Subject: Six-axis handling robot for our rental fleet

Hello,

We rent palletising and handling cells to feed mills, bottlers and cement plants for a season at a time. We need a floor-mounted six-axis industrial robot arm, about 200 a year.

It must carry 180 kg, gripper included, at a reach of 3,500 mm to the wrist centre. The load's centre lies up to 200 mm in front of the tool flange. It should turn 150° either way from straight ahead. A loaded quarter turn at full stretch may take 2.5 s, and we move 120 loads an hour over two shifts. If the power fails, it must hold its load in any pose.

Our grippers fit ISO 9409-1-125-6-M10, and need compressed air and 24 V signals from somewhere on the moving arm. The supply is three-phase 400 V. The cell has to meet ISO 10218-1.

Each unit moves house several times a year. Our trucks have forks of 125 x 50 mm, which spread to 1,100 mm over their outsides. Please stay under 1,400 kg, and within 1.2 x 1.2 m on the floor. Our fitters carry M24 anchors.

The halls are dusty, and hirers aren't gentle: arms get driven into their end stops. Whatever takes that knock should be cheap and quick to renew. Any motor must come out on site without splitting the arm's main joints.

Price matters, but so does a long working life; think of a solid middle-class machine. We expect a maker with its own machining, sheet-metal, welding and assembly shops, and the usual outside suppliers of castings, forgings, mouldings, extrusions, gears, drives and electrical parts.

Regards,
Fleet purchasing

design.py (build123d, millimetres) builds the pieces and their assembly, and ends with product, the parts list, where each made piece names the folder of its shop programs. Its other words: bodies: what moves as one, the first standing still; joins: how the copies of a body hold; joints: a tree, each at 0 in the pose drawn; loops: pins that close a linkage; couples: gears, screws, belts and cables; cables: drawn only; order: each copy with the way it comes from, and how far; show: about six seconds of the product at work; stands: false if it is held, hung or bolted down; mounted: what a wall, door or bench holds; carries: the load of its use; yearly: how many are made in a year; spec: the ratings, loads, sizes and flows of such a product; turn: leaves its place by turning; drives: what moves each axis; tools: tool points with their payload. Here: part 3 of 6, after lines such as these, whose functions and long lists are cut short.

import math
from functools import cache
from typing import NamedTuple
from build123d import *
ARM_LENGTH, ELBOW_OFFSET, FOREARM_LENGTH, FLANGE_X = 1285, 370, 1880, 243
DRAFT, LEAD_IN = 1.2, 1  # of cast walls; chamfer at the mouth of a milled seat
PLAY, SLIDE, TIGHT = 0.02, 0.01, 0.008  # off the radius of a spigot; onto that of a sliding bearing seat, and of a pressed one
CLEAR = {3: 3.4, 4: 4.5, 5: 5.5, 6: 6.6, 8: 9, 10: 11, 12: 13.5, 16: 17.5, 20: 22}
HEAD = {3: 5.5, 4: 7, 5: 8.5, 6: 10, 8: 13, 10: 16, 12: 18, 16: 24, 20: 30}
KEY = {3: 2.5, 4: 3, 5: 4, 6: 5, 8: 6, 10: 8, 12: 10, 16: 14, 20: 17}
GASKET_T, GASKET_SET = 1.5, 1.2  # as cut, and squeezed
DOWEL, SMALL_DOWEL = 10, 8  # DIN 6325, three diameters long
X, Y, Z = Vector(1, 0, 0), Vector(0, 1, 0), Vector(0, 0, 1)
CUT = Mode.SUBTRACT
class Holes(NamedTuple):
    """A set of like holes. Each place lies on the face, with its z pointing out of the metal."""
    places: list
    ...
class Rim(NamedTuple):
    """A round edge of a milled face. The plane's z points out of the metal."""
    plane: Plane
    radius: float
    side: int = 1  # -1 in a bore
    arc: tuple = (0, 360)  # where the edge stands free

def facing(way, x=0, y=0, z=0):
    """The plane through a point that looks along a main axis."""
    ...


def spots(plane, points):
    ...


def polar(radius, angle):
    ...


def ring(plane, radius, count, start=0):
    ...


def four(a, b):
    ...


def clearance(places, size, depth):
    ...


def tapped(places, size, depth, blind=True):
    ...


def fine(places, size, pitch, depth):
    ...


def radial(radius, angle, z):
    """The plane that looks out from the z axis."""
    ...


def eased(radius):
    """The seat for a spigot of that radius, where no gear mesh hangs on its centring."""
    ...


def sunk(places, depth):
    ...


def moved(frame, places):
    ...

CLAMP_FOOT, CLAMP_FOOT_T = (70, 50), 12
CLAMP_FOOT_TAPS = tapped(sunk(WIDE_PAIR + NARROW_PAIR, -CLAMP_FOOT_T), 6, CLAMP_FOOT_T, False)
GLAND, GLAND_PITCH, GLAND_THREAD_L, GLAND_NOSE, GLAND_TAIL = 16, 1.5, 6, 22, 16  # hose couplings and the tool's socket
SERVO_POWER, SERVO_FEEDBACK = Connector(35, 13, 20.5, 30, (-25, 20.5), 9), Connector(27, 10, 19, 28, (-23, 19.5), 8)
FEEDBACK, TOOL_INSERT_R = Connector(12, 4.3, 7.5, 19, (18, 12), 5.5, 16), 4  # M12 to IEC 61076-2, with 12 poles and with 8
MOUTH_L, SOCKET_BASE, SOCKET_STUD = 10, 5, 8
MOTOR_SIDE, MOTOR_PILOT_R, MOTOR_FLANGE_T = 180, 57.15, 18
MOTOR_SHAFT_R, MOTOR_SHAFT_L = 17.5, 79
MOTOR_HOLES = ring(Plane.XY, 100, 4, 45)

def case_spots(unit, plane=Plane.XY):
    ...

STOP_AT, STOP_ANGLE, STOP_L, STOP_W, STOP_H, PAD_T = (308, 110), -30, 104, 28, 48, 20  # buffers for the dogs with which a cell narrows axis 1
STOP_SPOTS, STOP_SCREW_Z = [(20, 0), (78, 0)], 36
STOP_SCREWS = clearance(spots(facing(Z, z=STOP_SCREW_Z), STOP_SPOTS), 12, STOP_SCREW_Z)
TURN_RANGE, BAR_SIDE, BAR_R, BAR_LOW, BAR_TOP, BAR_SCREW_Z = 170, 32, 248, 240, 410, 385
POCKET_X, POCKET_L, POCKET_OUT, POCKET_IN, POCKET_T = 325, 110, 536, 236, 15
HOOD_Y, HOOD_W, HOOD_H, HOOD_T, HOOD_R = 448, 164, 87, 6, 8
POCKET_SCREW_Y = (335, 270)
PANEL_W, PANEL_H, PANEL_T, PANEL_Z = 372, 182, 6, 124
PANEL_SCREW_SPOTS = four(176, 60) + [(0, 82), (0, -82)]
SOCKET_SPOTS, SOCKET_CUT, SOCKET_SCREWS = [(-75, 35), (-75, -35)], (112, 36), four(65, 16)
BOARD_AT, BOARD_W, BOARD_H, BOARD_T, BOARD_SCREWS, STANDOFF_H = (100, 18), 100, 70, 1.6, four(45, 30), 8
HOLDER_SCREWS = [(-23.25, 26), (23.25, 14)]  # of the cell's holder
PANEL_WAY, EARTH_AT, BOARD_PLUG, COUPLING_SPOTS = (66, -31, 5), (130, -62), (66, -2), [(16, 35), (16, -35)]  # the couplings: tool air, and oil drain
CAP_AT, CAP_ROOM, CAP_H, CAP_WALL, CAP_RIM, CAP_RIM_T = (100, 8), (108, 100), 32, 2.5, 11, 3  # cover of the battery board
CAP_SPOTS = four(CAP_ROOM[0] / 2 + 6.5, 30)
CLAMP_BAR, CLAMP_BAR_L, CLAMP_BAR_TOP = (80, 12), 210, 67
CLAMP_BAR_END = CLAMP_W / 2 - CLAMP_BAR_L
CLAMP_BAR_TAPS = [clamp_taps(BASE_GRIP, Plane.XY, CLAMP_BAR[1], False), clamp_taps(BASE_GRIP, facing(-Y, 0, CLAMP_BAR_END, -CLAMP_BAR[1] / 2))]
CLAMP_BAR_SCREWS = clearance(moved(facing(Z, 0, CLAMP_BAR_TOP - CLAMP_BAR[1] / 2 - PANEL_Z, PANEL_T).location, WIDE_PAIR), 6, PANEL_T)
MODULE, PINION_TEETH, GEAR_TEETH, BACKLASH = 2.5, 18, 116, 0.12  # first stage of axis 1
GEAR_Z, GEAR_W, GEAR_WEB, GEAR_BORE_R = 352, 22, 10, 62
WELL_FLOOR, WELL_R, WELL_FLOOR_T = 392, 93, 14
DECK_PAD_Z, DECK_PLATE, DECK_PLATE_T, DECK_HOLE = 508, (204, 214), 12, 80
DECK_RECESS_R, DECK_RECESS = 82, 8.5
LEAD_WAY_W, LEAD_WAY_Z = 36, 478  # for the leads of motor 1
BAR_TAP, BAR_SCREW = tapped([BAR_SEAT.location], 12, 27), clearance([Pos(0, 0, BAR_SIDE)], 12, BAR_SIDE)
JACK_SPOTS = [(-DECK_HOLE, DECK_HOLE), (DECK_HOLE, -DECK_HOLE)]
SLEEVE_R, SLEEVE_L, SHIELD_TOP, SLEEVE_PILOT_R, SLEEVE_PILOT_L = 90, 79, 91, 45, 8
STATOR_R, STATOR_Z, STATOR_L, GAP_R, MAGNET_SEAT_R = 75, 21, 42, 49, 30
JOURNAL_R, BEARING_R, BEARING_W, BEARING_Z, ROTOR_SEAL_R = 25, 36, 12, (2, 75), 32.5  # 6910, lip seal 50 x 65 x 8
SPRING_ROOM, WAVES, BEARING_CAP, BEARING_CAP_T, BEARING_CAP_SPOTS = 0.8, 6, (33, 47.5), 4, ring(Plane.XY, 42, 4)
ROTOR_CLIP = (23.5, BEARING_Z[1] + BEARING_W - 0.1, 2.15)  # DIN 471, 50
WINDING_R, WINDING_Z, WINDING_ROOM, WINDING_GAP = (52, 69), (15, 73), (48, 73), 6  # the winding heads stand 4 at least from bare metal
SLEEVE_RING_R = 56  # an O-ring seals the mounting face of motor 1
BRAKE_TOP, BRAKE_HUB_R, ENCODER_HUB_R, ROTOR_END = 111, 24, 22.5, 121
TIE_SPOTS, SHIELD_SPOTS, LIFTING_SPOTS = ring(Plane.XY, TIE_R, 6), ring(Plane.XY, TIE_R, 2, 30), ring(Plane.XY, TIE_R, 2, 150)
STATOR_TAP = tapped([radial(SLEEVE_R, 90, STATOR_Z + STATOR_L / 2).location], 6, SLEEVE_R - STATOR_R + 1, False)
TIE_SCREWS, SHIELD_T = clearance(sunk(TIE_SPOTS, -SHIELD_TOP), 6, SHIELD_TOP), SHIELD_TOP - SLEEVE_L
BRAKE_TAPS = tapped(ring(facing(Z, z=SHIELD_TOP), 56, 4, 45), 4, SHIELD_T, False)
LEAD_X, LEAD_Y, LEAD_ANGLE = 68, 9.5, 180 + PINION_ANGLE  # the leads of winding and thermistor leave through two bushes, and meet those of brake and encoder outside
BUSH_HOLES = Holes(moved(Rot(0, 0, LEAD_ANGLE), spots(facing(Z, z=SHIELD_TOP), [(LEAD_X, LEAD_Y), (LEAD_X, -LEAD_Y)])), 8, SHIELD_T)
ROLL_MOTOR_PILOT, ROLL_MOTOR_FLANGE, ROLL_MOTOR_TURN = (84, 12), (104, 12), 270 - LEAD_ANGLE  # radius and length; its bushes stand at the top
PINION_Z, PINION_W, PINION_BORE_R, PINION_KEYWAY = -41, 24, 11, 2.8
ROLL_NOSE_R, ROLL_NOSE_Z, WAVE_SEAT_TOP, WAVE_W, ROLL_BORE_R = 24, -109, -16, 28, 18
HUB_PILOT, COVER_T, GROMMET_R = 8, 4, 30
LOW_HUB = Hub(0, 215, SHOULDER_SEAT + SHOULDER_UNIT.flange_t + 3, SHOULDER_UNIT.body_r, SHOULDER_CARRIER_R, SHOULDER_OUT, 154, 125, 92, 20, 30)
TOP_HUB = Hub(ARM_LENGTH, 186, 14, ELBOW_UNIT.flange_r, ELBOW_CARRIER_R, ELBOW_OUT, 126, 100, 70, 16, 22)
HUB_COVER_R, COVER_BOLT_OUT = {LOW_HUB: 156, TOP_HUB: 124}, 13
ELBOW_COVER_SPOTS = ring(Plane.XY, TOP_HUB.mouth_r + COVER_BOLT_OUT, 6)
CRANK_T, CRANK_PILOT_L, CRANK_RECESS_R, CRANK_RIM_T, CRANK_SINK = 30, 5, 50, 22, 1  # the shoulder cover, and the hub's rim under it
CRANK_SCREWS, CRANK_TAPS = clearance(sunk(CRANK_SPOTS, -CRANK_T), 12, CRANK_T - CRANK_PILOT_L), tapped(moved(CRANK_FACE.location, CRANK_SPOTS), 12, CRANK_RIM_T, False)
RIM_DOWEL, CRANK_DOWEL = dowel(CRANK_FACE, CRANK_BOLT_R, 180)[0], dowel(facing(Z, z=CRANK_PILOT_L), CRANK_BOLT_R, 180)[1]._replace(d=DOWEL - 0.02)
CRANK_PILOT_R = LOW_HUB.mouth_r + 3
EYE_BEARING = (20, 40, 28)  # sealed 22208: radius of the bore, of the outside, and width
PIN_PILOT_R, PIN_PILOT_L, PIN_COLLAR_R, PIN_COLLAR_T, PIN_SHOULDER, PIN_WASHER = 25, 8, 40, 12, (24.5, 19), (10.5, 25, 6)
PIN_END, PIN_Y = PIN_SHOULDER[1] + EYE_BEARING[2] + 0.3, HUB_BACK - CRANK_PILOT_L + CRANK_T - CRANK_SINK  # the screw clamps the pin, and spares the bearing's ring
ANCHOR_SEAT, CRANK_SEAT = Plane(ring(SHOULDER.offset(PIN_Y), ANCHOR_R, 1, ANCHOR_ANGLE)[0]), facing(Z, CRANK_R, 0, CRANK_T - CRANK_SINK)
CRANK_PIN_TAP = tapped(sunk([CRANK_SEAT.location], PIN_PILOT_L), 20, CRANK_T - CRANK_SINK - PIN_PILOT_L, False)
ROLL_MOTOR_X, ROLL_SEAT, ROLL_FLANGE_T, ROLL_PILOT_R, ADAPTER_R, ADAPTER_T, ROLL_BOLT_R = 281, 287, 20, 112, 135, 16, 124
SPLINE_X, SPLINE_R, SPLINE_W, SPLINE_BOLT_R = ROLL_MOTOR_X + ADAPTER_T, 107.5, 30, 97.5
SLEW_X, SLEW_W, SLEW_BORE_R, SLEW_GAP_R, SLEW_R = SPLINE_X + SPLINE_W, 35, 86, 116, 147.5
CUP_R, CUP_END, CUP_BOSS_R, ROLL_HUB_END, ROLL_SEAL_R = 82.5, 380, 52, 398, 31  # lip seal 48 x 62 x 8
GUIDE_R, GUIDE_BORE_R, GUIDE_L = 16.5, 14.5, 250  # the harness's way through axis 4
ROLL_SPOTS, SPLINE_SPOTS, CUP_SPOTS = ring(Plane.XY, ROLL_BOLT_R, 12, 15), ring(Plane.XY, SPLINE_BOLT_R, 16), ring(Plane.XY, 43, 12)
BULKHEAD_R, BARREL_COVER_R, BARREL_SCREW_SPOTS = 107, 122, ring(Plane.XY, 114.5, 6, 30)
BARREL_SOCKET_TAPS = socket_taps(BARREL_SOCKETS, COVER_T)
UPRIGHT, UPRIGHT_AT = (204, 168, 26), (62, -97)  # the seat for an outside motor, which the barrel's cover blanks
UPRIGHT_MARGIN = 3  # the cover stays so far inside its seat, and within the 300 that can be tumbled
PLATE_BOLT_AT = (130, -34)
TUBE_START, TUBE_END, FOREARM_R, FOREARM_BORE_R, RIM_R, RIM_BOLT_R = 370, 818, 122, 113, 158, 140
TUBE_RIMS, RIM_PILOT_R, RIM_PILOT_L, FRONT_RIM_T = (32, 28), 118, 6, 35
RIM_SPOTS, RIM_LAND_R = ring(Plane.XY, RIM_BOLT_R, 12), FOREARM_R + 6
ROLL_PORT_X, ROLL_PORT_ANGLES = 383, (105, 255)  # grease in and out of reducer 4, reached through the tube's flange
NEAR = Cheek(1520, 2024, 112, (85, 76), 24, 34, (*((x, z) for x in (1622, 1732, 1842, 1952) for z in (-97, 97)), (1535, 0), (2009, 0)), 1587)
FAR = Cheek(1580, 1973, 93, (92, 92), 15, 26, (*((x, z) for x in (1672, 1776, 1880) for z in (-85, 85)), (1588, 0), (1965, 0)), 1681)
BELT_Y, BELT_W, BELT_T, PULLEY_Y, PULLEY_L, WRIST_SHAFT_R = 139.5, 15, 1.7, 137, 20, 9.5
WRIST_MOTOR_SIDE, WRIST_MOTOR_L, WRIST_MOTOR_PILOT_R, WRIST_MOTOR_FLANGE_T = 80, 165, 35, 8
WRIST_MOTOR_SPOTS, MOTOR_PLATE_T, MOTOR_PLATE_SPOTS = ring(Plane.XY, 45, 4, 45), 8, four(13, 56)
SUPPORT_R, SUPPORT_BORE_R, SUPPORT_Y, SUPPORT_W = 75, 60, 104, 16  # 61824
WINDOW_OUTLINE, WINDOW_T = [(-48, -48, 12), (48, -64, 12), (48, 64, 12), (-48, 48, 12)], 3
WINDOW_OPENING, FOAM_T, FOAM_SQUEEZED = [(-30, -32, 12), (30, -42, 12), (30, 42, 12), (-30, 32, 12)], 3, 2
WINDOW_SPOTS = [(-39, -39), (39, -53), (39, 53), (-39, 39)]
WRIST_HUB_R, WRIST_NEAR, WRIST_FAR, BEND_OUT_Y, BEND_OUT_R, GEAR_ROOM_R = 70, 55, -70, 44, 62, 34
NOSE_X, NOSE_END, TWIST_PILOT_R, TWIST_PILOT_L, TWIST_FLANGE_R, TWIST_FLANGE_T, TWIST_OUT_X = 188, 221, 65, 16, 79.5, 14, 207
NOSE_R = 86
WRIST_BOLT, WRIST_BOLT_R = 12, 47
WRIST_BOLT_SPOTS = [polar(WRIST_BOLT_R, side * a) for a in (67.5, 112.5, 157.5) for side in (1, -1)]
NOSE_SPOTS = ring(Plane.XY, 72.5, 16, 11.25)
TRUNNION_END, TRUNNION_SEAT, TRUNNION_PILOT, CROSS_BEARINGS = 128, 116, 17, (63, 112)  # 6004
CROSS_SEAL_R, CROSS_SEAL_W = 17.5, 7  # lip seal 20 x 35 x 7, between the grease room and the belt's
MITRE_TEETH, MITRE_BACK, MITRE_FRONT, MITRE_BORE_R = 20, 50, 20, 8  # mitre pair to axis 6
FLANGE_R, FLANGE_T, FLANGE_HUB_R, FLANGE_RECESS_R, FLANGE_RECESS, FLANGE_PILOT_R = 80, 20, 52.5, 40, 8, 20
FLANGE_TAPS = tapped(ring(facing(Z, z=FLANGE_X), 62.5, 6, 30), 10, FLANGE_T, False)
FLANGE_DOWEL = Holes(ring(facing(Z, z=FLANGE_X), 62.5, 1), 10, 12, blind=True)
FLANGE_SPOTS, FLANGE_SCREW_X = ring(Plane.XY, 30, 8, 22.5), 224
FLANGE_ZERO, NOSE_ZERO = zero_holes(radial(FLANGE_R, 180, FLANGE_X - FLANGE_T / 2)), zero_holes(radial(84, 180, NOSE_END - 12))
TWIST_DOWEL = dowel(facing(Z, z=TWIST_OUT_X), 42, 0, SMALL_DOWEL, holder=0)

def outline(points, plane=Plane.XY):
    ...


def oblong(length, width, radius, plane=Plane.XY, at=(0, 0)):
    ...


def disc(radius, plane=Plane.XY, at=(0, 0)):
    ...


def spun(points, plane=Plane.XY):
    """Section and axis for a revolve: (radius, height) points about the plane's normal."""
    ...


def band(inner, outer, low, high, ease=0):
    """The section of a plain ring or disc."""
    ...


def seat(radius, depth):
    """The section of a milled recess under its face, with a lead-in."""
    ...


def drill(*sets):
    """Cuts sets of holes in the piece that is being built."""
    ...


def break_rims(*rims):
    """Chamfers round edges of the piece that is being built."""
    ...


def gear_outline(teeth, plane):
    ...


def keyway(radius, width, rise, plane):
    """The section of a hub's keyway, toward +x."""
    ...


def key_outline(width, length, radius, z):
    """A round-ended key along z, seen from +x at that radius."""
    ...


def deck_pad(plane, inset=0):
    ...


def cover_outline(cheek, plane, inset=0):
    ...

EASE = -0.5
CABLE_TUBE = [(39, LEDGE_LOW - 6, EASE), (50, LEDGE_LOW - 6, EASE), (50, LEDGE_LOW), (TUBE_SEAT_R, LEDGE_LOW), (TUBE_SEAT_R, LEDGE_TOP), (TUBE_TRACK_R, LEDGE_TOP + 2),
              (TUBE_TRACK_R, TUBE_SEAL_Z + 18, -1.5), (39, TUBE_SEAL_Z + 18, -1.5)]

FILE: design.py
GUIDE_TUBE = [(GUIDE_BORE_R, -4, -1), (31, -4, EASE), (31, 0), (GUIDE_R, 0), (GUIDE_R, GUIDE_L, -1), (GUIDE_BORE_R, GUIDE_L, EASE)]
GROOVE_DEPTH, GROOVE_W = 2.4, 4  # for O-rings of cord 3
# housing, shafts and gears of the built-in motors. The bearings are pressed on the shaft, and slide into their seats
SPRING_SEAT, SLEEVE_FLOOR = BEARING_Z[0] - SPRING_ROOM, BEARING_Z[0] + BEARING_W
SLEEVE_INSIDE = [(SLEEVE_R, SLEEVE_L, EASE), (STATOR_R, SLEEVE_L, -1), (STATOR_R, STATOR_Z), (WINDING_ROOM[1], STATOR_Z), (WINDING_ROOM[1], SLEEVE_FLOOR), (BEARING_R + SLIDE, SLEEVE_FLOOR, EASE),
                 (BEARING_R + SLIDE, SPRING_SEAT), (ROTOR_SEAL_R, SPRING_SEAT)]
SLEEVE = [(ROTOR_SEAL_R, -SLEEVE_PILOT_L, EASE), (SLEEVE_PILOT_R - PLAY, -SLEEVE_PILOT_L, -1), (SLEEVE_PILOT_R - PLAY, 0), (SLEEVE_R, 0, EASE), *SLEEVE_INSIDE]
ROLL_SPIGOT_R, ROLL_SPIGOT_Z, ROLL_RING_Z = ROLL_MOTOR_PILOT[0] - PLAY, -ROLL_MOTOR_PILOT[1], -7
ROLL_SLEEVE = [(ROTOR_SEAL_R, ROLL_SPIGOT_Z, EASE), (ROLL_SPIGOT_R, ROLL_SPIGOT_Z, -1), (ROLL_SPIGOT_R, 0), (ROLL_MOTOR_FLANGE[0], 0, EASE), (*ROLL_MOTOR_FLANGE, EASE), (SLEEVE_R, ROLL_MOTOR_FLANGE[1]), *SLEEVE_INSIDE]
SLEEVE_RECESS, SHIELD_RECESS = (WINDING_Z[0] - WINDING_GAP, SLEEVE_FLOOR), (BEARING_Z[1], WINDING_Z[1] + WINDING_GAP)
SHIELD_SPIGOT_R = STATOR_R - PLAY
SHIELD = [(BEARING_R + SLIDE, BEARING_Z[1], EASE), (SHIELD_SPIGOT_R, BEARING_Z[1], EASE), (SHIELD_SPIGOT_R, SLEEVE_L), (SLEEVE_R, SLEEVE_L, EASE), (SLEEVE_R, SHIELD_TOP, EASE), (ROTOR_SEAL_R, SHIELD_TOP, EASE),
          (ROTOR_SEAL_R, BEARING_Z[1] + BEARING_W), (BEARING_R + SLIDE, BEARING_Z[1] + BEARING_W)]
BRAKE_SEAT_R, PINION_SEAT_R, WAVE_SEAT_R = BRAKE_HUB_R + 0.025, PINION_BORE_R - 0.01, ROLL_NOSE_R - 0.01
ROTOR_SEATS = [(JOURNAL_R + TIGHT, BEARING_Z[0] + BEARING_W), (28, BEARING_Z[0] + BEARING_W), (28, 17), (33, 17), (33, STATOR_Z), (MAGNET_SEAT_R - PLAY, STATOR_Z), (MAGNET_SEAT_R - PLAY, STATOR_Z + STATOR_L + 2, EASE),
               (28, STATOR_Z + STATOR_L + 2), (28, BEARING_Z[1]), (JOURNAL_R + TIGHT, BEARING_Z[1]), (JOURNAL_R + TIGHT, SHIELD_TOP + 2, -0.3), (BRAKE_SEAT_R, SHIELD_TOP + 2), (BRAKE_SEAT_R, BRAKE_TOP + 2, EASE),
               (ENCODER_HUB_R - PLAY, BRAKE_TOP + 2), (ENCODER_HUB_R - PLAY, ROTOR_END, EASE)]
TURN_SHAFT = [(0, PINION_Z + 1), (PINION_SEAT_R, PINION_Z + 1, -1), (PINION_SEAT_R, PINION_Z + PINION_W), (JOURNAL_R + TIGHT, PINION_Z + PINION_W, -1.5), *ROTOR_SEATS, (0, ROTOR_END)]
ROLL_SHAFT = [(ROLL_BORE_R, ROLL_NOSE_Z, EASE), (WAVE_SEAT_R, ROLL_NOSE_Z, -1.5), (WAVE_SEAT_R, WAVE_SEAT_TOP), (JOURNAL_R + TIGHT, WAVE_SEAT_TOP, -0.3), *ROTOR_SEATS, (ROLL_BORE_R, ROTOR_END, EASE)]
WAVE_CLIP = (22.75, WAVE_SEAT_TOP - WAVE_W - 1.85, 1.85)  # DIN 471, 48: it takes the wave generator's thrust of 1.4 kN
GEAR_TIP, PINION_TIP = MODULE * (GEAR_TEETH / 2 + 1), MODULE * (PINION_TEETH / 2 + 1)
CENTRE_GEAR = [(GEAR_BORE_R, GEAR_Z, EASE), (GEAR_TIP, GEAR_Z), (GEAR_TIP, GEAR_Z + GEAR_W), (124, GEAR_Z + GEAR_W), (118, GEAR_Z + GEAR_WEB), (GEAR_BORE_R, GEAR_Z + GEAR_WEB, EASE)]
PINION = [(PINION_BORE_R, 0, EASE), (PINION_TIP, 0), (PINION_TIP, PINION_W), (PINION_BORE_R, PINION_W, EASE)]
# adapter and hub of axis 4. With the slewing ring and two lip seals they close the grease room; their faces take a flange sealant
ADAPTER_FRONT = ROLL_SEAT + ADAPTER_T
ROLL_ADAPTER = [(ROLL_MOTOR_PILOT[0], ROLL_MOTOR_X, -1), (ROLL_PILOT_R - PLAY, ROLL_MOTOR_X, -1), (ROLL_PILOT_R - PLAY, ROLL_SEAT), (ADAPTER_R, ROLL_SEAT, EASE), (ADAPTER_R, ADAPTER_FRONT, EASE),
                (SPLINE_R, ADAPTER_FRONT, EASE), (SPLINE_R, SPLINE_X), (ROLL_MOTOR_PILOT[0], SPLINE_X, EASE)]
SLEW_END, SLEW_STEP, HUB_ROOM_R, HUB_DISH, HUB_WEB_R, HUB_WEB, ROLL_SEAL_END = SLEW_X + SLEW_W, 4, 87, CUP_END - 3, 108, 392, CUP_END + 8
ROLL_HUB = [(HUB_ROOM_R, SLEW_END - 3, EASE), (SLEW_GAP_R - PLAY, SLEW_END - 3, EASE), (SLEW_GAP_R - PLAY, SLEW_END), (SLEW_R, SLEW_END, EASE), (SLEW_R, TUBE_START, EASE), (RIM_PILOT_R - PLAY, TUBE_START),
            (RIM_PILOT_R - PLAY, TUBE_START + RIM_PILOT_L - 1, -1), (HUB_WEB_R, TUBE_START + RIM_PILOT_L - 1), (HUB_WEB_R, HUB_WEB, EASE), (CUP_BOSS_R + 2, HUB_WEB), (CUP_BOSS_R + 2, ROLL_HUB_END, EASE),
            (GUIDE_R + 0.25, ROLL_HUB_END, EASE), (GUIDE_R + 0.25, HUB_WEB, -1), (ROLL_NOSE_R + 1.5, HUB_WEB), (ROLL_NOSE_R + 1.5, ROLL_SEAL_END), (ROLL_SEAL_R, ROLL_SEAL_END), (ROLL_SEAL_R, CUP_END, EASE),
            (CUP_BOSS_R, CUP_END), (CUP_BOSS_R, HUB_DISH, EASE), (HUB_ROOM_R, HUB_DISH)]
# trunnion of axis 5 and the cross shaft that runs in it; the shaft's bearings slide into the bore
CROSS_R, CROSS_BEARING_R, CLIP_Z = 10, 21, CROSS_BEARINGS[1] + 12.1
CROSS_SEAT_R = CROSS_R + 0.006  # k5
JOURNAL_SEAT_R, TRUNNION_RING_Z = SUPPORT_BORE_R + 0.015, -WRIST_FAR - TRUNNION_PILOT / 2
CLIP_GROOVE = (22.25, CLIP_Z, 1.85)  # DIN 472, 42
CROSS_SEAL_Z = -WRIST_FAR - TRUNNION_PILOT + CROSS_SEAL_W
TRUNNION = [(CROSS_SEAL_R, -WRIST_FAR - TRUNNION_PILOT, EASE), (GEAR_ROOM_R - PLAY, -WRIST_FAR - TRUNNION_PILOT, -1), (GEAR_ROOM_R - PLAY, -WRIST_FAR), (SUPPORT_BORE_R - 0.5, -WRIST_FAR, EASE),
            (SUPPORT_BORE_R - 0.5, SUPPORT_Y - 3), (JOURNAL_SEAT_R, SUPPORT_Y - 1), (JOURNAL_SEAT_R, SUPPORT_Y + SUPPORT_W), (64, SUPPORT_Y + SUPPORT_W), (64, TRUNNION_END, EASE),
            (CROSS_BEARING_R + SLIDE, TRUNNION_END, EASE), (CROSS_BEARING_R + SLIDE, CROSS_BEARINGS[0]), (15.5, CROSS_BEARINGS[0]), (15.5, CROSS_SEAL_Z), (CROSS_SEAL_R, CROSS_SEAL_Z)]
SHAFT_END = PULLEY_Y + PULLEY_L - 1
CROSS_SHAFT = [(0, MITRE_FRONT + 1), (MITRE_BORE_R - 0.01, MITRE_FRONT + 1, EASE), (MITRE_BORE_R - 0.01, MITRE_BACK), (CROSS_SEAT_R, MITRE_BACK, -1), (CROSS_SEAT_R, CROSS_BEARINGS[0] + 12),
               (12.5, CROSS_BEARINGS[0] + 12), (12.5, CROSS_BEARINGS[1]), (CROSS_SEAT_R, CROSS_BEARINGS[1]), (CROSS_SEAT_R, PULLEY_Y, EASE), (MITRE_BORE_R - 0.01, PULLEY_Y),
               (MITRE_BORE_R - 0.01, SHAFT_END, EASE), (0, SHAFT_END)]
NOSE_SEAL_R, NOSE_SCREW_X = 62.5, 213  # lip seal 105 x 125 x 12
NOSE_SKIRT = NOSE_X + 0.4  # clear of the wrist body, so that the screws clamp the reducer's flange
NOSE_RING = [(eased(TWIST_FLANGE_R), NOSE_SKIRT, EASE), (NOSE_R, NOSE_SKIRT), (82, NOSE_END, -1), (NOSE_SEAL_R, NOSE_END, EASE), (NOSE_SEAL_R, NOSE_X + TWIST_FLANGE_T), (eased(TWIST_FLANGE_R), NOSE_X + TWIST_FLANGE_T)]
TOOL_FLANGE = [(0, TWIST_OUT_X + 4), (FLANGE_PILOT_R, TWIST_OUT_X + 4), (FLANGE_PILOT_R, TWIST_OUT_X, EASE), (FLANGE_HUB_R, TWIST_OUT_X, -1), (FLANGE_HUB_R, FLANGE_X - FLANGE_T),
               (FLANGE_R, FLANGE_X - FLANGE_T, EASE), (FLANGE_R, FLANGE_X, -1), (FLANGE_RECESS_R, FLANGE_X, EASE), (FLANGE_RECESS_R, FLANGE_X - FLANGE_RECESS), (0, FLANGE_X - FLANGE_RECESS)]

PIN_SEAT_R = EYE_BEARING[0] + TIGHT
BALANCER_PIN = [(CLEAR[20] / 2, 1 - PIN_PILOT_L), (PIN_PILOT_R - PLAY, 1 - PIN_PILOT_L, EASE), (PIN_PILOT_R - PLAY, 0), (PIN_COLLAR_R, 0, EASE), (PIN_COLLAR_R, PIN_COLLAR_T, EASE), (PIN_SHOULDER[0], PIN_COLLAR_T, -3),
                PIN_SHOULDER, (PIN_SEAT_R, PIN_SHOULDER[1]), (PIN_SEAT_R, PIN_END, -1), (CLEAR[20] / 2, PIN_END)]


class Key(NamedTuple):
    """A parallel key to DIN 6885 on +x of its shaft."""
    width: float
    height: float
    length: float
    floor: float  # radius of the keyseat's floor
    z: float


PINION_KEY, ROLL_KEY = Key(6, 6, 18, 7.5, PINION_Z + PINION_W / 2), Key(8, 5, 20, 21, WAVE_SEAT_TOP - WAVE_W / 2)
MITRE_KEY, PULLEY_KEY = Key(5, 5, 14, 5, 38), Key(5, 5, 14, 5, PULLEY_Y + 9.5)
TURN_SHAFT_TAP = tapped(spots(facing(-Z, z=PINION_Z + 1), [(0, 0)]), 8, 20)
CROSS_SHAFT_TAPS = tapped([facing(-Z, z=MITRE_FRONT + 1).location, facing(Z, z=SHAFT_END).location], 5, 11)
GUIDE_SCREWS = clearance(ring(facing(-Z, z=-4), 25, 3, 30), 4, 4)
SLEEVE_HOLES = clearance(sunk(TIE_SPOTS, -SLEEVE_L), 6, SLEEVE_L)

SHIELD_HOLES, BEARING_CAP_TAPS = TIE_SCREWS._replace(depth=SHIELD_T), tapped(moved(facing(-Z, z=BEARING_Z[1]).location, BEARING_CAP_SPOTS), 4, SHIELD_TOP - BEARING_Z[1], False)
SHIELD_SCREWS, SLEEVE_TAPS = clearance(sunk(SHIELD_SPOTS, -SHIELD_TOP), 5, SHIELD_HOLES.depth), tapped(sunk(SHIELD_SPOTS, -SLEEVE_L), 5, 15)  # they keep motor 1 shut on the bench
ROLL_SLEEVE_TAPS, ROLL_MOTOR_SPOTS = tapped(sunk(TIE_SPOTS, -SLEEVE_L), 6, 15), ring(Plane.XY, SPLINE_BOLT_R, 8)
ROLL_MOTOR_SCREWS, ROLL_MOTOR_SEAT = clearance(sunk(ROLL_MOTOR_SPOTS, -ROLL_MOTOR_FLANGE[1]), 6, ROLL_MOTOR_FLANGE[1]), facing(-Z, z=ROLL_MOTOR_X).location * Rot(0, 0, ROLL_MOTOR_TURN)
LIFTING_TAPS = tapped(sunk(LIFTING_SPOTS, -SHIELD_TOP), 8, SHIELD_HOLES.depth, False)
ADAPTER_SCREWS = clearance(sunk(ROLL_SPOTS, -ADAPTER_FRONT), 10, ADAPTER_T)
ADAPTER_TAPS = [tapped(moved(ROLL_MOTOR_SEAT, ROLL_MOTOR_SPOTS), 6, ADAPTER_T, False), tapped(sunk(SPLINE_SPOTS, -SPLINE_X), 10, ADAPTER_T, False)]
ADAPTER_DOWEL = Holes(ring(facing(Z, z=ADAPTER_FRONT), ROLL_BOLT_R, 1), DOWEL - 0.02, ADAPTER_T)
CUP_SCREWS, HUB_RIM_SCREWS = clearance(sunk(CUP_SPOTS, -ROLL_HUB_END), 10, ROLL_HUB_END - CUP_END), clearance(sunk(RIM_SPOTS, -TUBE_START), 8, TUBE_START - SLEW_END)
ROLL_HUB_DOWEL = Holes(ring(facing(Z, z=TUBE_START), RIM_BOLT_R, 1, 15), DOWEL - 0.02, HUB_RIM_SCREWS.depth)
ROLL_PORTS = tapped([radial(HUB_WEB_R, angle, ROLL_PORT_X).location for angle in ROLL_PORT_ANGLES], 8, 10)
ROLL_DUCTS = [Holes(ROLL_PORTS.places, 6, 28, blind=True), Holes(spots(facing(-Z, z=HUB_DISH), [polar(82, -angle) for angle in ROLL_PORT_ANGLES]), 6, 8, blind=True)]
GEAR_SCREWS = clearance(ring(facing(Z, z=GEAR_Z + GEAR_WEB), 75, 8, 22.5), 8, GEAR_WEB)
TRUNNION_SCREWS = clearance(spots(facing(Z, z=TRUNNION_SEAT), WRIST_BOLT_SPOTS), WRIST_BOLT, TRUNNION_SEAT + WRIST_FAR)
TRUNNION_POCKETS = Holes(spots(facing(Z, z=TRUNNION_END), [polar(41, angle) for angle in (-20, 20)]), 24, 46, blind=True)  # they lighten it
NOSE_SCREWS = clearance(sunk(NOSE_SPOTS, -NOSE_SCREW_X), 6, NOSE_SCREW_X - NOSE_X - TWIST_FLANGE_T)
FLANGE_SCREWS = clearance(sunk(FLANGE_SPOTS, -FLANGE_SCREW_X), 10, FLANGE_SCREW_X - TWIST_OUT_X)


def counterbores(holes, depth):
    size = next(size for size, d in CLEAR.items() if d == holes.d)
    return Holes(sunk(holes.places, -depth), math.ceil(HEAD[size] + 1), depth)


def keyseat(key):
    extrude(key_outline(key.width, key.length, key.floor, key.z), key.height + 2, mode=CUT)


def make_cable_tube():
    with BuildPart() as tube:
        revolve(*spun(CABLE_TUBE))
    return tube.part


def make_guide_tube():
    with BuildPart() as tube:
        revolve(*spun(GUIDE_TUBE))
        drill(GUIDE_SCREWS)
    return tube.part


def make_motor_sleeve():
    with BuildPart() as sleeve:
        revolve(*spun(SLEEVE))
        revolve(*spun(band(*WINDING_ROOM, *SLEEVE_RECESS)), mode=CUT)
        revolve(*spun(band(SLEEVE_RING_R - GROOVE_W / 2, SLEEVE_RING_R + GROOVE_W / 2, 0, GROOVE_DEPTH)), mode=CUT)
        drill(SLEEVE_HOLES, SLEEVE_TAPS, STATOR_TAP)
    return sleeve.part


def make_roll_sleeve():
    with BuildPart() as sleeve:
        revolve(*spun(ROLL_SLEEVE))
        revolve(*spun(band(*WINDING_ROOM, *SLEEVE_RECESS)), mode=CUT)
        revolve(*spun(o_ring_groove(ROLL_SPIGOT_R, ROLL_RING_Z)), mode=CUT)
        drill(ROLL_MOTOR_SCREWS, ROLL_SLEEVE_TAPS, STATOR_TAP)
    return sleeve.part


def make_end_shield():
    with BuildPart() as shield:
        revolve(*spun(SHIELD))
        revolve(*spun(band(*WINDING_ROOM, *SHIELD_RECESS)), mode=CUT)
        drill(SHIELD_HOLES, SHIELD_SCREWS, LIFTING_TAPS, BRAKE_TAPS, BEARING_CAP_TAPS, BUSH_HOLES)
    return shield.part


def clip_groove(clip, shaft_r):
    radius, z, width = clip
    revolve(*spun(band(radius, shaft_r + 1, z, z + width)), mode=CUT)


def make_turn_shaft():
    with BuildPart() as shaft:
        revolve(*spun(TURN_SHAFT))
        clip_groove(ROTOR_CLIP, JOURNAL_R)
        keyseat(PINION_KEY)
        drill(TURN_SHAFT_TAP)
    return shaft.part


def make_roll_shaft():
    with BuildPart() as shaft:
        revolve(*spun(ROLL_SHAFT))
        clip_groove(ROTOR_CLIP, JOURNAL_R)
        clip_groove(WAVE_CLIP, ROLL_NOSE_R)
        keyseat(ROLL_KEY)
    return shaft.part


def make_roll_adapter():
    with BuildPart() as adapter:
        revolve(*spun(ROLL_ADAPTER))
        drill(ADAPTER_SCREWS, *ADAPTER_TAPS, ADAPTER_DOWEL)
    return adapter.part


def make_roll_hub():
    with BuildPart() as hub:
        revolve(*spun(ROLL_HUB))
        drill(CUP_SCREWS, HUB_RIM_SCREWS, ROLL_HUB_DOWEL, ROLL_PORTS, *ROLL_DUCTS)
    return hub.part


def make_centre_gear():
    with BuildPart() as gear:
        extrude(gear_outline(GEAR_TEETH, facing(Z, z=GEAR_Z)), GEAR_W)
        revolve(*spun([(0, GEAR_Z + GEAR_WEB), CENTRE_GEAR[4], CENTRE_GEAR[3], (0, GEAR_Z + GEAR_W)]), mode=CUT)
        extrude(disc(GEAR_BORE_R, facing(Z, z=GEAR_Z)), GEAR_WEB, mode=CUT)
        chamfer(gear.edges().filter_by(GeomType.CIRCLE).filter_by(lambda edge: edge.radius == GEAR_BORE_R), -EASE)
        drill(GEAR_SCREWS)
    return gear.part


def make_pinion():
    with BuildPart() as pinion:
        extrude(gear_outline(PINION_TEETH, Plane.XY), PINION_W)
        Hole(PINION_BORE_R)
        chamfer(pinion.edges().filter_by(GeomType.CIRCLE).filter_by(lambda edge: edge.radius == PINION_BORE_R), -EASE)
        extrude(keyway(PINION_BORE_R, PINION_KEY.width, PINION_KEYWAY, Plane.XY), PINION_W, mode=CUT)
    return pinion.part


def make_trunnion():
    radius, z, width = CLIP_GROOVE
    with BuildPart() as trunnion:
        revolve(*spun(TRUNNION))
        revolve(*spun(band(0, radius, z, z + width)), mode=CUT)
        revolve(*spun(band(GEAR_ROOM_R - PLAY - GROOVE_DEPTH, GEAR_ROOM_R, TRUNNION_RING_Z - GROOVE_W / 2, TRUNNION_RING_Z + GROOVE_W / 2)), mode=CUT)
        drill(TRUNNION_SCREWS, counterbores(TRUNNION_SCREWS, TRUNNION_END - TRUNNION_SEAT), TRUNNION_POCKETS)
    return trunnion.part


def make_cross_shaft():
    with BuildPart() as shaft:
        revolve(*spun(CROSS_SHAFT))
        keyseat(MITRE_KEY)
        keyseat(PULLEY_KEY)
        drill(CROSS_SHAFT_TAPS)
    return shaft.part


def make_balancer_pin():
    with BuildPart() as stud:
        revolve(*spun(BALANCER_PIN))
    return stud.part


def make_nose_ring():
    with BuildPart() as nose:
        revolve(*spun(NOSE_RING))
        drill(NOSE_SCREWS, counterbores(NOSE_SCREWS, NOSE_END - NOSE_SCREW_X), NOSE_ZERO)
    return nose.part


def make_tool_flange():
    with BuildPart() as flange:
        revolve(*spun(TOOL_FLANGE))
        drill(FLANGE_SCREWS, counterbores(FLANGE_SCREWS, FLANGE_X - FLANGE_SCREW_X), FLANGE_TAPS, FLANGE_DOWEL, TWIST_DOWEL[1], FLANGE_ZERO)
    return flange.part


# ================================================================ pieces cut from plate and bar
PANEL_TAPPED = [tapped(spots(facing(Z, z=PANEL_T), [(x + a, y + b) for x, y in SOCKET_SPOTS for a, b in SOCKET_SCREWS]), 4, PANEL_T, False),
                tapped(spots(facing(Z, *BOARD_AT, PANEL_T), BOARD_SCREWS), 3, PANEL_T, False), tapped(spots(facing(Z, z=PANEL_T), [EARTH_AT]), 6, PANEL_T, False),
                tapped(spots(facing(Z, *CAP_AT, PANEL_T), CAP_SPOTS), 4, PANEL_T, False), fine(spots(facing(Z, z=PANEL_T), COUPLING_SPOTS), GLAND, GLAND_PITCH, PANEL_T)]
CAP_OUTSIDE, CAP_SCREWS = [size + 2 * CAP_RIM for size in CAP_ROOM], clearance(spots(facing(Z, z=CAP_RIM_T), CAP_SPOTS), 4, CAP_RIM_T)
DECK_TOP = facing(Z, z=DECK_PLATE_T)
DECK_SCREWS = clearance(spots(DECK_TOP, [(-DECK_HOLE, -DECK_HOLE), (DECK_HOLE, DECK_HOLE)]), 10, DECK_PLATE_T)
DECK_SINK, JACK_TAPS = 22.4, tapped(spots(DECK_TOP, JACK_SPOTS), 12, DECK_PLATE_T, False)
GUIDE_TAPS, BARREL_SCREWS = tapped(ring(facing(Z, z=COVER_T), 25, 3, 30), 4, COVER_T, False), clearance(sunk(BARREL_SCREW_SPOTS, -COVER_T), 6, COVER_T)
PLATE_BOLT_HOLE = clearance(spots(facing(Z, z=COVER_T), [PLATE_BOLT_AT]), 10, COVER_T)
BEARING_CAP_SCREWS = clearance(sunk(BEARING_CAP_SPOTS, -BEARING_CAP_T), 4, BEARING_CAP_T)
POWER_D, SIGNAL_D, LEAD_Z = 9, 7, SHIELD_TOP + 18  # the leads of the four small motors, and the height at which they leave motor 1
SEAL_T, SEAL_W, SEAL_H, SEAL_SLIT = 6, LEAD_WAY_W + 1, DECK_PAD_Z - LEAD_WAY_Z + 0.3, 0.5
PLUG_T, PLUG_SLIT, PLUG_WAY_R = 8, 0.2, 7  # it closes the guide tube's rear end round the four wrist leads
PLUG_WAYS = [(22, POWER_D), (112, SIGNAL_D), (202, POWER_D), (292, SIGNAL_D)]  # angle and diameter of each lead
MOTOR_PLATE_HOLES = tapped(sunk(WRIST_MOTOR_SPOTS, -MOTOR_PLATE_T), 6, MOTOR_PLATE_T, False)


def make_pocket_plate():
    with BuildPart() as plate:
        extrude(oblong(POCKET_L, POCKET_OUT - POCKET_IN, 3, at=(0, -(POCKET_OUT + POCKET_IN) / 2)), POCKET_T)
        drill(clearance(spots(facing(Z, z=POCKET_T), [(0, -y) for y in POCKET_SCREW_Y]), 16, POCKET_T))
    return plate.part


def make_pocket_hood():
    outer, inner, top = HOOD_W / 2, HOOD_W / 2 - HOOD_T, HOOD_H - HOOD_T
    with BuildPart() as hood:
        extrude(outline([(-outer, 0), (-outer, HOOD_H, HOOD_R + HOOD_T), (outer, HOOD_H, HOOD_R + HOOD_T), (outer, 0), (inner, 0), (inner, top, HOOD_R), (-inner, top, HOOD_R), (-inner, 0)], facing(X)), POCKET_L / 2, both=True)
    return hood.part


def make_stop_block():
    with BuildPart() as block:
        extrude(oblong(STOP_L, STOP_W, 0, at=(STOP_L / 2, 0)), STOP_H)
        drill(STOP_SCREWS, counterbores(STOP_SCREWS, STOP_H - STOP_SCREW_Z))
    return block.part


def make_stop_bar():
    """Quenched and tempered as sold; y runs down it from its screw."""
    with BuildPart() as bar:
        extrude(oblong(BAR_SIDE, BAR_TOP - BAR_LOW, 0, at=(0, BAR_SCREW_Z - (BAR_TOP + BAR_LOW) / 2)), BAR_SIDE)
        drill(BAR_SCREW)
    return bar.part


def make_clamp_bar():
    with BuildPart() as bar:
        extrude(oblong(CLAMP_BAR[0], CLAMP_BAR_L, 0, at=(0, CLAMP_BAR_END + CLAMP_BAR_L / 2)), -CLAMP_BAR[1])
        drill(*CLAMP_BAR_TAPS)
    return bar.part


def make_clamp_foot():
    with BuildPart() as foot:
        extrude(oblong(*CLAMP_FOOT, 0), CLAMP_FOOT_T)
        drill(CLAMP_FOOT_TAPS)
    return foot.part


def make_bearing_cap():
    with BuildPart() as cap:
        extrude(disc(BEARING_CAP[1]), BEARING_CAP_T)
        Hole(BEARING_CAP[0])
        drill(BEARING_CAP_SCREWS)
    return cap.part


def make_stop_pad():
    with BuildPart() as pad:
        extrude(oblong(STOP_W - 4, STOP_H - 4, 3), PAD_T)
    return pad.part


def make_connector_plate():
    """It stands deep in the rear box."""
    with BuildPart() as plate:
        extrude(oblong(PANEL_W, PANEL_H, 8), PANEL_T)
        for spot in SOCKET_SPOTS:
            extrude(oblong(*SOCKET_CUT, 3, at=spot), PANEL_T, mode=CUT)
        extrude(disc(PANEL_WAY[2], at=PANEL_WAY[:2]), PANEL_T, mode=CUT)
        drill(clearance(spots(facing(Z, z=PANEL_T), PANEL_SCREW_SPOTS), 6, PANEL_T), CLAMP_BAR_SCREWS, *PANEL_TAPPED)
    return plate.part


def make_battery_board():
    with BuildPart() as board:
        extrude(oblong(BOARD_W, BOARD_H, 3), BOARD_T)
        drill(Holes(spots(facing(Z, z=BOARD_T), BOARD_SCREWS), 3.2, BOARD_T), Holes(spots(facing(Z, z=BOARD_T), HOLDER_SCREWS), 2.65, BOARD_T))
    return board.part


def make_battery_cover():
    length, width = CAP_ROOM
    with BuildPart() as cover:
        extrude(oblong(length + 2 * CAP_WALL, width + 2 * CAP_WALL, 3 + CAP_WALL), CAP_H + CAP_WALL)
        fillet(cover.edges().group_by(Axis.Z)[-1], CAP_WALL)
        extrude(oblong(*CAP_OUTSIDE, 8), CAP_RIM_T)
        extrude(oblong(length, width, 3), CAP_H, mode=CUT)
        drill(CAP_SCREWS)
    return cover.part


def make_battery_gasket():
    with BuildPart() as gasket:
        extrude(oblong(*CAP_OUTSIDE, 8), GASKET_T)
        extrude(oblong(*CAP_ROOM, 3), GASKET_T, mode=CUT)
        drill(CAP_SCREWS)
    return gasket.part


def make_deck_gasket():
    with BuildPart() as gasket:
        extrude(deck_pad(Plane.XY), GASKET_T)
        Hole(WELL_R)
        drill(DECK_SCREWS)
    return gasket.part


def make_deck_plate():
    with BuildPart() as plate:
        extrude(oblong(*DECK_PLATE, 16), DECK_PLATE_T)
        extrude(disc(DECK_RECESS_R), DECK_RECESS, mode=CUT)  # room for the encoder
        with Locations(*DECK_SCREWS.places):
            CounterSinkHole(DECK_SCREWS.d / 2, DECK_SINK / 2, DECK_PLATE_T, 90)
        drill(JACK_TAPS)
    return plate.part


CRANK_RIMS = [Rim(facing(-Z, z=CRANK_PILOT_L), HUB_COVER_R[LOW_HUB]), Rim(facing(Z, z=CRANK_T), HUB_COVER_R[LOW_HUB]), Rim(facing(Z, z=CRANK_T), CRANK_RECESS_R, -1)]

def make_shoulder_cover():
    """It shuts the lower hub, and is the balancer's crank."""
    with BuildPart() as cover:
        revolve(*spun(band(0, HUB_COVER_R[LOW_HUB], CRANK_PILOT_L, CRANK_T)))
        revolve(*spun([(0, 0), (CRANK_PILOT_R - PLAY, 0, -LEAD_IN), (CRANK_PILOT_R - PLAY, CRANK_PILOT_L), (0, CRANK_PILOT_L)]))
        Hole(GROMMET_R + 6)
        revolve(*spun(band(0, CRANK_RECESS_R, COVER_T, CRANK_T)), mode=CUT)  # it leaves a web for the grommet
        extrude(disc(PIN_COLLAR_R + 1, CRANK_SEAT), CRANK_SINK, mode=CUT)
        revolve(*spun(seat(PIN_PILOT_R, PIN_PILOT_L), CRANK_SEAT), mode=CUT)
        drill(CRANK_SCREWS, CRANK_PIN_TAP, CRANK_DOWEL)
        break_rims(*CRANK_RIMS)
    return cover.part


def make_elbow_cover():
    with BuildPart() as cover:
        Cylinder(HUB_COVER_R[TOP_HUB], COVER_T, align=(Align.CENTER, Align.CENTER, Align.MIN))
        Hole(GROMMET_R + 6)
        drill(clearance(sunk(ELBOW_COVER_SPOTS, -COVER_T), 6, COVER_T))
    return cover.part


def barrel_outline():
    length, width, corner = UPRIGHT
    return (disc(BARREL_COVER_R) + oblong(length - 2 * UPRIGHT_MARGIN, width - 2 * UPRIGHT_MARGIN, corner - UPRIGHT_MARGIN, at=UPRIGHT_AT)).face()


def make_barrel_cover():
    """It shuts motor 4 in, carries its sockets and the guide tube, and blanks the upright seat."""
    with BuildPart() as cover:
        extrude(barrel_outline(), COVER_T)
        Hole(GUIDE_R + 0.25)
        drill(BARREL_SCREWS, PLATE_BOLT_HOLE, GUIDE_TAPS, *BARREL_SOCKET_TAPS)
    return cover.part


def make_barrel_gasket():
    with BuildPart() as gasket:
        extrude(barrel_outline(), GASKET_T)
        Hole(BULKHEAD_R)
        drill(BARREL_SCREWS, PLATE_BOLT_HOLE)
    return gasket.part


def make_lead_seal():
    """The leads of motor 1 are pressed in through its slits, which its seat then squeezes shut."""
    up = WELL_FLOOR + LEAD_Z - LEAD_WAY_Z
    with BuildPart() as seal:
        extrude(oblong(SEAL_W, SEAL_H, 1, at=(0, SEAL_H / 2)), SEAL_T)
        for x, d in ((LEAD_Y, POWER_D), (-LEAD_Y, SIGNAL_D)):
            extrude(disc(d / 2, at=(x, up)), SEAL_T, mode=CUT)
            extrude(oblong(SEAL_SLIT, SEAL_H, 0, at=(x, up + SEAL_H / 2)), SEAL_T, mode=CUT)
    return seal.part


def make_guide_plug():
    """The wrist leads are pressed in through its slits, which the guide tube then squeezes shut."""
    with BuildPart() as stopper:
        extrude(disc(GUIDE_BORE_R + 0.15), PLUG_T)
        for angle, d in PLUG_WAYS:
            extrude(disc(d / 2, at=polar(PLUG_WAY_R, angle)), PLUG_T, mode=CUT)
            extrude(oblong(10, PLUG_SLIT, 0, Plane.XY.rotated((0, 0, angle)), (PLUG_WAY_R + 5, 0)), PLUG_T, mode=CUT)
    return stopper.part


def make_motor_plate():
    with BuildPart() as plate:
        extrude(outline([(42, 40, 4), (26, 66, 6), (-26, 66, 6), (-42, 40, 4), (-42, -40, 4), (-26, -66, 6), (26, -66, 6), (42, -40, 4)]), MOTOR_PLATE_T)
        Hole(eased(WRIST_MOTOR_PILOT_R))
        for spot in MOTOR_PLATE_SPOTS:  # slots to tension the belt
            extrude(oblong(CLEAR[6] + 4, CLEAR[6], CLEAR[6] / 2, at=spot), MOTOR_PLATE_T, mode=CUT)
        drill(MOTOR_PLATE_HOLES)
    return plate.part


def cover_gasket(cheek):
    with BuildPart() as gasket:
        extrude(cover_outline(cheek, Plane.XY), GASKET_T)
        extrude(cover_outline(cheek, Plane.XY, cheek.rim), GASKET_T, mode=CUT)
        drill(clearance(spots(facing(Z, z=GASKET_T), cheek.screws), 5, GASKET_T))
    return gasket.part


def make_side_gasket():
    return cover_gasket(NEAR)


def make_far_gasket():
    return cover_gasket(FAR)


def window_rim():
    return outline([(x - math.copysign(1, x), y - math.copysign(1.2, y), r - 1) for x, y, r in WINDOW_OUTLINE])


def make_window_gasket():
    with BuildPart() as gasket:
        extrude(window_rim(), FOAM_T)
        extrude(outline(WINDOW_OPENING), FOAM_T, mode=CUT)
        drill(clearance(spots(facing(Z, z=FOAM_T), WINDOW_SPOTS), 4, FOAM_T))
    return gasket.part


def make_window_cover():
    with BuildPart() as cover:
        extrude(window_rim(), WINDOW_T)
        drill(clearance(spots(facing(Z, z=WINDOW_T), WINDOW_SPOTS), 4, WINDOW_T))
    return cover.part


# ================================================================ bought parts, to their catalogue sizes
RUN = 0.05  # play between the parts of a bought unit


def lathed(section, *holes):
    with BuildPart() as part:
        revolve(*spun(section))
        drill(*holes)
    return part.part


@cache
def screw(size, length, kind="cap"):
    """Socket screws: ISO 4762 cap, ISO 10642 flat or ISO 4026 set."""
    r, tip, head = size / 2, min(0.6, 0.12 * size), HEAD[size] / 2
    top, section = {"cap": (size, [(r, 0), (head, 0), (head, size, -0.1 * size)]), "flat": (0, [(r, -0.62 * size), (1.12 * size, 0)]), "set": (0, [(r, 0)])}[kind]
    with BuildPart() as part:
        revolve(*spun([(0, -length), (r, -length, -tip), *section, (0, top)]))
        with BuildSketch(Plane.XY.offset(top)):
            RegularPolygon((KEY[size] if kind == "cap" else 0.55 * size) / 2, 6, major_radius=False)
        extrude(amount=-(0.55 if kind == "cap" else 0.39) * size, mode=CUT)
    return part.part


def parallel_key(key):
    with BuildPart() as part:
        extrude(key_outline(key.width, key.length, key.floor, 0), key.height)
    return part.part


def pin(d):
    """DIN 6325, m6; its middle lies in the joint face."""
    return lathed(band(0, d / 2 + 0.006, -1.5 * d, 1.5 * d, EASE))


def bearing(bore, outside, width):
    inner, outer = bore + 0.32 * (outside - bore), outside - 0.3 * (outside - bore)
    low, high, race = 0.3 * width, 0.7 * width, outer + 0.1 * (outside - bore)
    return (lathed([(bore, 0, -0.3), (inner, 0), (inner, low), (race, low), (race, high), (inner, high), (inner, width), (bore, width, -0.3)]),
            lathed([(outer, 0), (outside, 0, -0.3), (outside, width, -0.3), (outer, width), (outer, high + RUN), (race + RUN, high + RUN), (race + RUN, low - RUN), (outer, low - RUN)]))


def lip_seal(shaft, outside, width):
    """Its open side, which faces the grease, is toward +z."""
    return lathed([(shaft + 1.5, 0), (outside + 0.1, 0), (outside + 0.1, width), (outside - 2, width), (outside - 2, 2), (shaft + 3.2, 2), (shaft + 2.2, 0.8 * width), (shaft + 0.6, 0.8 * width), (shaft - 0.3, 0.6 * width)])


def o_ring(middle):
    with BuildPart() as part:
        Torus(middle, 1.5)
    return part.part


def on_spigot(radius):
    """The radius of the cord's middle, for an O-ring in the groove of a spigot."""
    return radius - PLAY - GROOVE_DEPTH + 1.5


def o_ring_groove(radius, z):
    return [(radius, z - GROOVE_W / 2), (radius - GROOVE_DEPTH, z - GROOVE_W / 2), (radius - GROOVE_DEPTH, z + GROOVE_W / 2), (radius, z + GROOVE_W / 2)]


def wave_washer():
    """Strip 0.5; it is drawn 0.2 into the bearing that it presses."""
    rise = (SPRING_ROOM + 0.2 - 0.5) / 2
    rims = [Edge.make_spline([Vector(*polar(r, a), rise * (1 + math.cos(math.radians(WAVES * a))) - 0.2) for a in range(0, 360, 6)], periodic=True) for r in (32.8, 35.6)]
    with BuildPart() as washer:
        add(Solid.extrude(Face.make_surface_from_curves(*rims), Z * 0.5))
    return washer.part


def keyed(section, key, taps):
    """A shaft as sold, with its key."""
    with BuildPart() as shaft:
        revolve(*spun(section))
        extrude(key_outline(key.width, key.length, key.floor, key.z), key.height)
        drill(*taps)
    return shaft.part


def keyed_insert(radius, plane, play=0):
    """The section of a plug's insert, with the groove for its socket's key."""
    return disc(radius + play, plane) - oblong(2 - 2 * play, 2 - 2 * play, 0, plane, (radius, 0)) - oblong(2, 2 - 2 * play, 0, plane, (radius + 1, 0))


def mouth(kind, plane):
    """Adds the threaded mouth of a socket to the piece that is being built."""
    extrude(disc(kind.thread / 2, plane), MOUTH_L)
    extrude(keyed_insert(kind.insert_r, plane.offset(2), RUN), MOUTH_L, mode=CUT)


def plug(kind):
    """From the mouth of its locking sleeve, with its keyed insert and its gland; on the large motors no larger than the socket's transport cap."""
    r, (x, z), bore, depth = kind.body_r, kind.outlet, kind.thread / 2, MOUTH_L + 0.5
    with BuildPart() as part:
        revolve(*spun([(bore, 0), (0.9 * r, 0), (0.9 * r, 6), (r, 7), (r, kind.height, r / 8), (0, kind.height), (0, depth), (bore, depth)]))
        extrude(keyed_insert(kind.insert_r, Plane.XY.offset(3)), depth - 3)
        extrude(disc(kind.gland_r, facing(X, x, 0, z)), math.copysign(bore + 0.5, x) - x)
    return part.part


def panel_socket(kind):
    """Its crimped contacts clip in from behind."""
    with BuildPart() as part:
        with BuildSketch():
            RegularPolygon(kind.thread / 2 + 3.5, 6, major_radius=False)
        extrude(amount=SOCKET_BASE)
        revolve(*spun([(0, -SOCKET_STUD), (kind.stud / 2, -SOCKET_STUD, EASE), (kind.stud / 2, 0), (0, 0)]))
        mouth(kind, Plane.XY.offset(SOCKET_BASE))
    return part.part


def servo_case(length):
    """180 frame, with brake and absolute encoder. The shaft points to +z, the sockets to +y."""
    half, rear = MOTOR_SIDE / 2, facing(-Z, z=-length)
    with BuildPart() as case:
        extrude(oblong(MOTOR_SIDE, MOTOR_SIDE, 22), -MOTOR_FLANGE_T)
        extrude(disc(MOTOR_PILOT_R - PLAY), 3.2)
        quarter = [(half - 3, -36), (half - 3, 36), (half - 7, 39), (half - 7, 45), (half - 2, 47), (half - 2, 55), (66, 55), (55, 66), (55, half - 2), (47, half - 2), (45, half - 7), (39, half - 7)]
        extrude(outline([(x * c - y * s, x * s + y * c) for c, s in ((1, 0), (0, 1), (-1, 0), (0, -1)) for x, y in quarter]), 42 - length)
        revolve(*spun([(0, -length), (half - 1, -length, 4), (half - 1, 42 - length), (0, 42 - length)]))
        revolve(*spun([(0, 0), (42, 0), (39, 35, 4), (0, 35)], rear))
        extrude(oblong(36, 30, 3, rear, (0, -42)), 38)
        extrude(oblong(50, 50, 4, facing(Y, 0, half - 5, 68 - length)), 17)
        for kind, place in servo_sockets(length).items():
            mouth(kind, Plane(place))
            for spot in spots(Plane(place), four(*[kind.thread / 2 + 1.5] * 2)):  # the screws of the socket's flange
                extrude(disc(2.5, Plane(spot)), 2)
        for x in (-half / 2, half / 2):  # lugs of the tie bolts, between the ribs of the top side
            extrude(oblong(16, 26, 4, facing(-Y, x, 10 - half, 55 - length)), 12)
        for place in ring(rear, 76, 3, 90):
            extrude(disc(6, Plane(place)), 4)
            with BuildSketch(Plane(place)):
                RegularPolygon(3, 6, major_radius=False)
            extrude(amount=4, mode=CUT)
        drill(Holes([Pos(0, 0, -MOTOR_FLANGE_T / 2) * facing(way, *(way * half)).location for way in (X, -X, Y)], 7, 10, blind=True))  # for lifting eyes
        revolve(*spun([(0, 4), (MOTOR_SHAFT_R + RUN, 4), (MOTOR_SHAFT_R + RUN, -30), (50 + RUN, -30), (50 + RUN, 80 - length - RUN), (0, 80 - length - RUN)]), mode=CUT)
        drill(clearance(MOTOR_HOLES, 12, MOTOR_FLANGE_T))
    return case.part


def servo_sockets(length):
    return {SERVO_FEEDBACK: facing(Y, 0, 57, -length - 20).location, SERVO_POWER: facing(Y, 0, MOTOR_SIDE / 2 + 12, 68 - length).location}


def servo_rotor(length):
    return keyed([(0, 80 - length), (50, 80 - length), (50, -30 - RUN), (MOTOR_SHAFT_R, -30 - RUN), (MOTOR_SHAFT_R, MOTOR_SHAFT_L, -1), (0, MOTOR_SHAFT_L)], Key(10, 8, 50, 12.5, 50), [])


def bulkhead(bore):
    """A hose coupling, or the tool's socket; the hose or lead goes into its tail."""
    with BuildPart() as part:
        with BuildSketch():
            RegularPolygon(10, 6, major_radius=False)
        extrude(amount=6)
        revolve(*spun([(0, -GLAND_THREAD_L - GLAND_TAIL), (6.5, -GLAND_THREAD_L - GLAND_TAIL, EASE), (6.5, -GLAND_THREAD_L), (GLAND / 2, -GLAND_THREAD_L, EASE), (GLAND / 2, 0), (7, 0), (7, GLAND_NOSE - MOUTH_L), (0, GLAND_NOSE - MOUTH_L)]))
        if bore:
            extrude(disc(6, Plane.XY.offset(GLAND_NOSE)), -MOUTH_L)
            Hole(bore / 2)
        else:
            mouth(FEEDBACK._replace(insert_r=TOOL_INSERT_R), Plane.XY.offset(GLAND_NOSE - MOUTH_L))
    return part.part


def unit_screws(unit):
    return clearance(case_spots(unit, Plane.XY.offset(unit.heads)), unit.bolt, unit.heads)
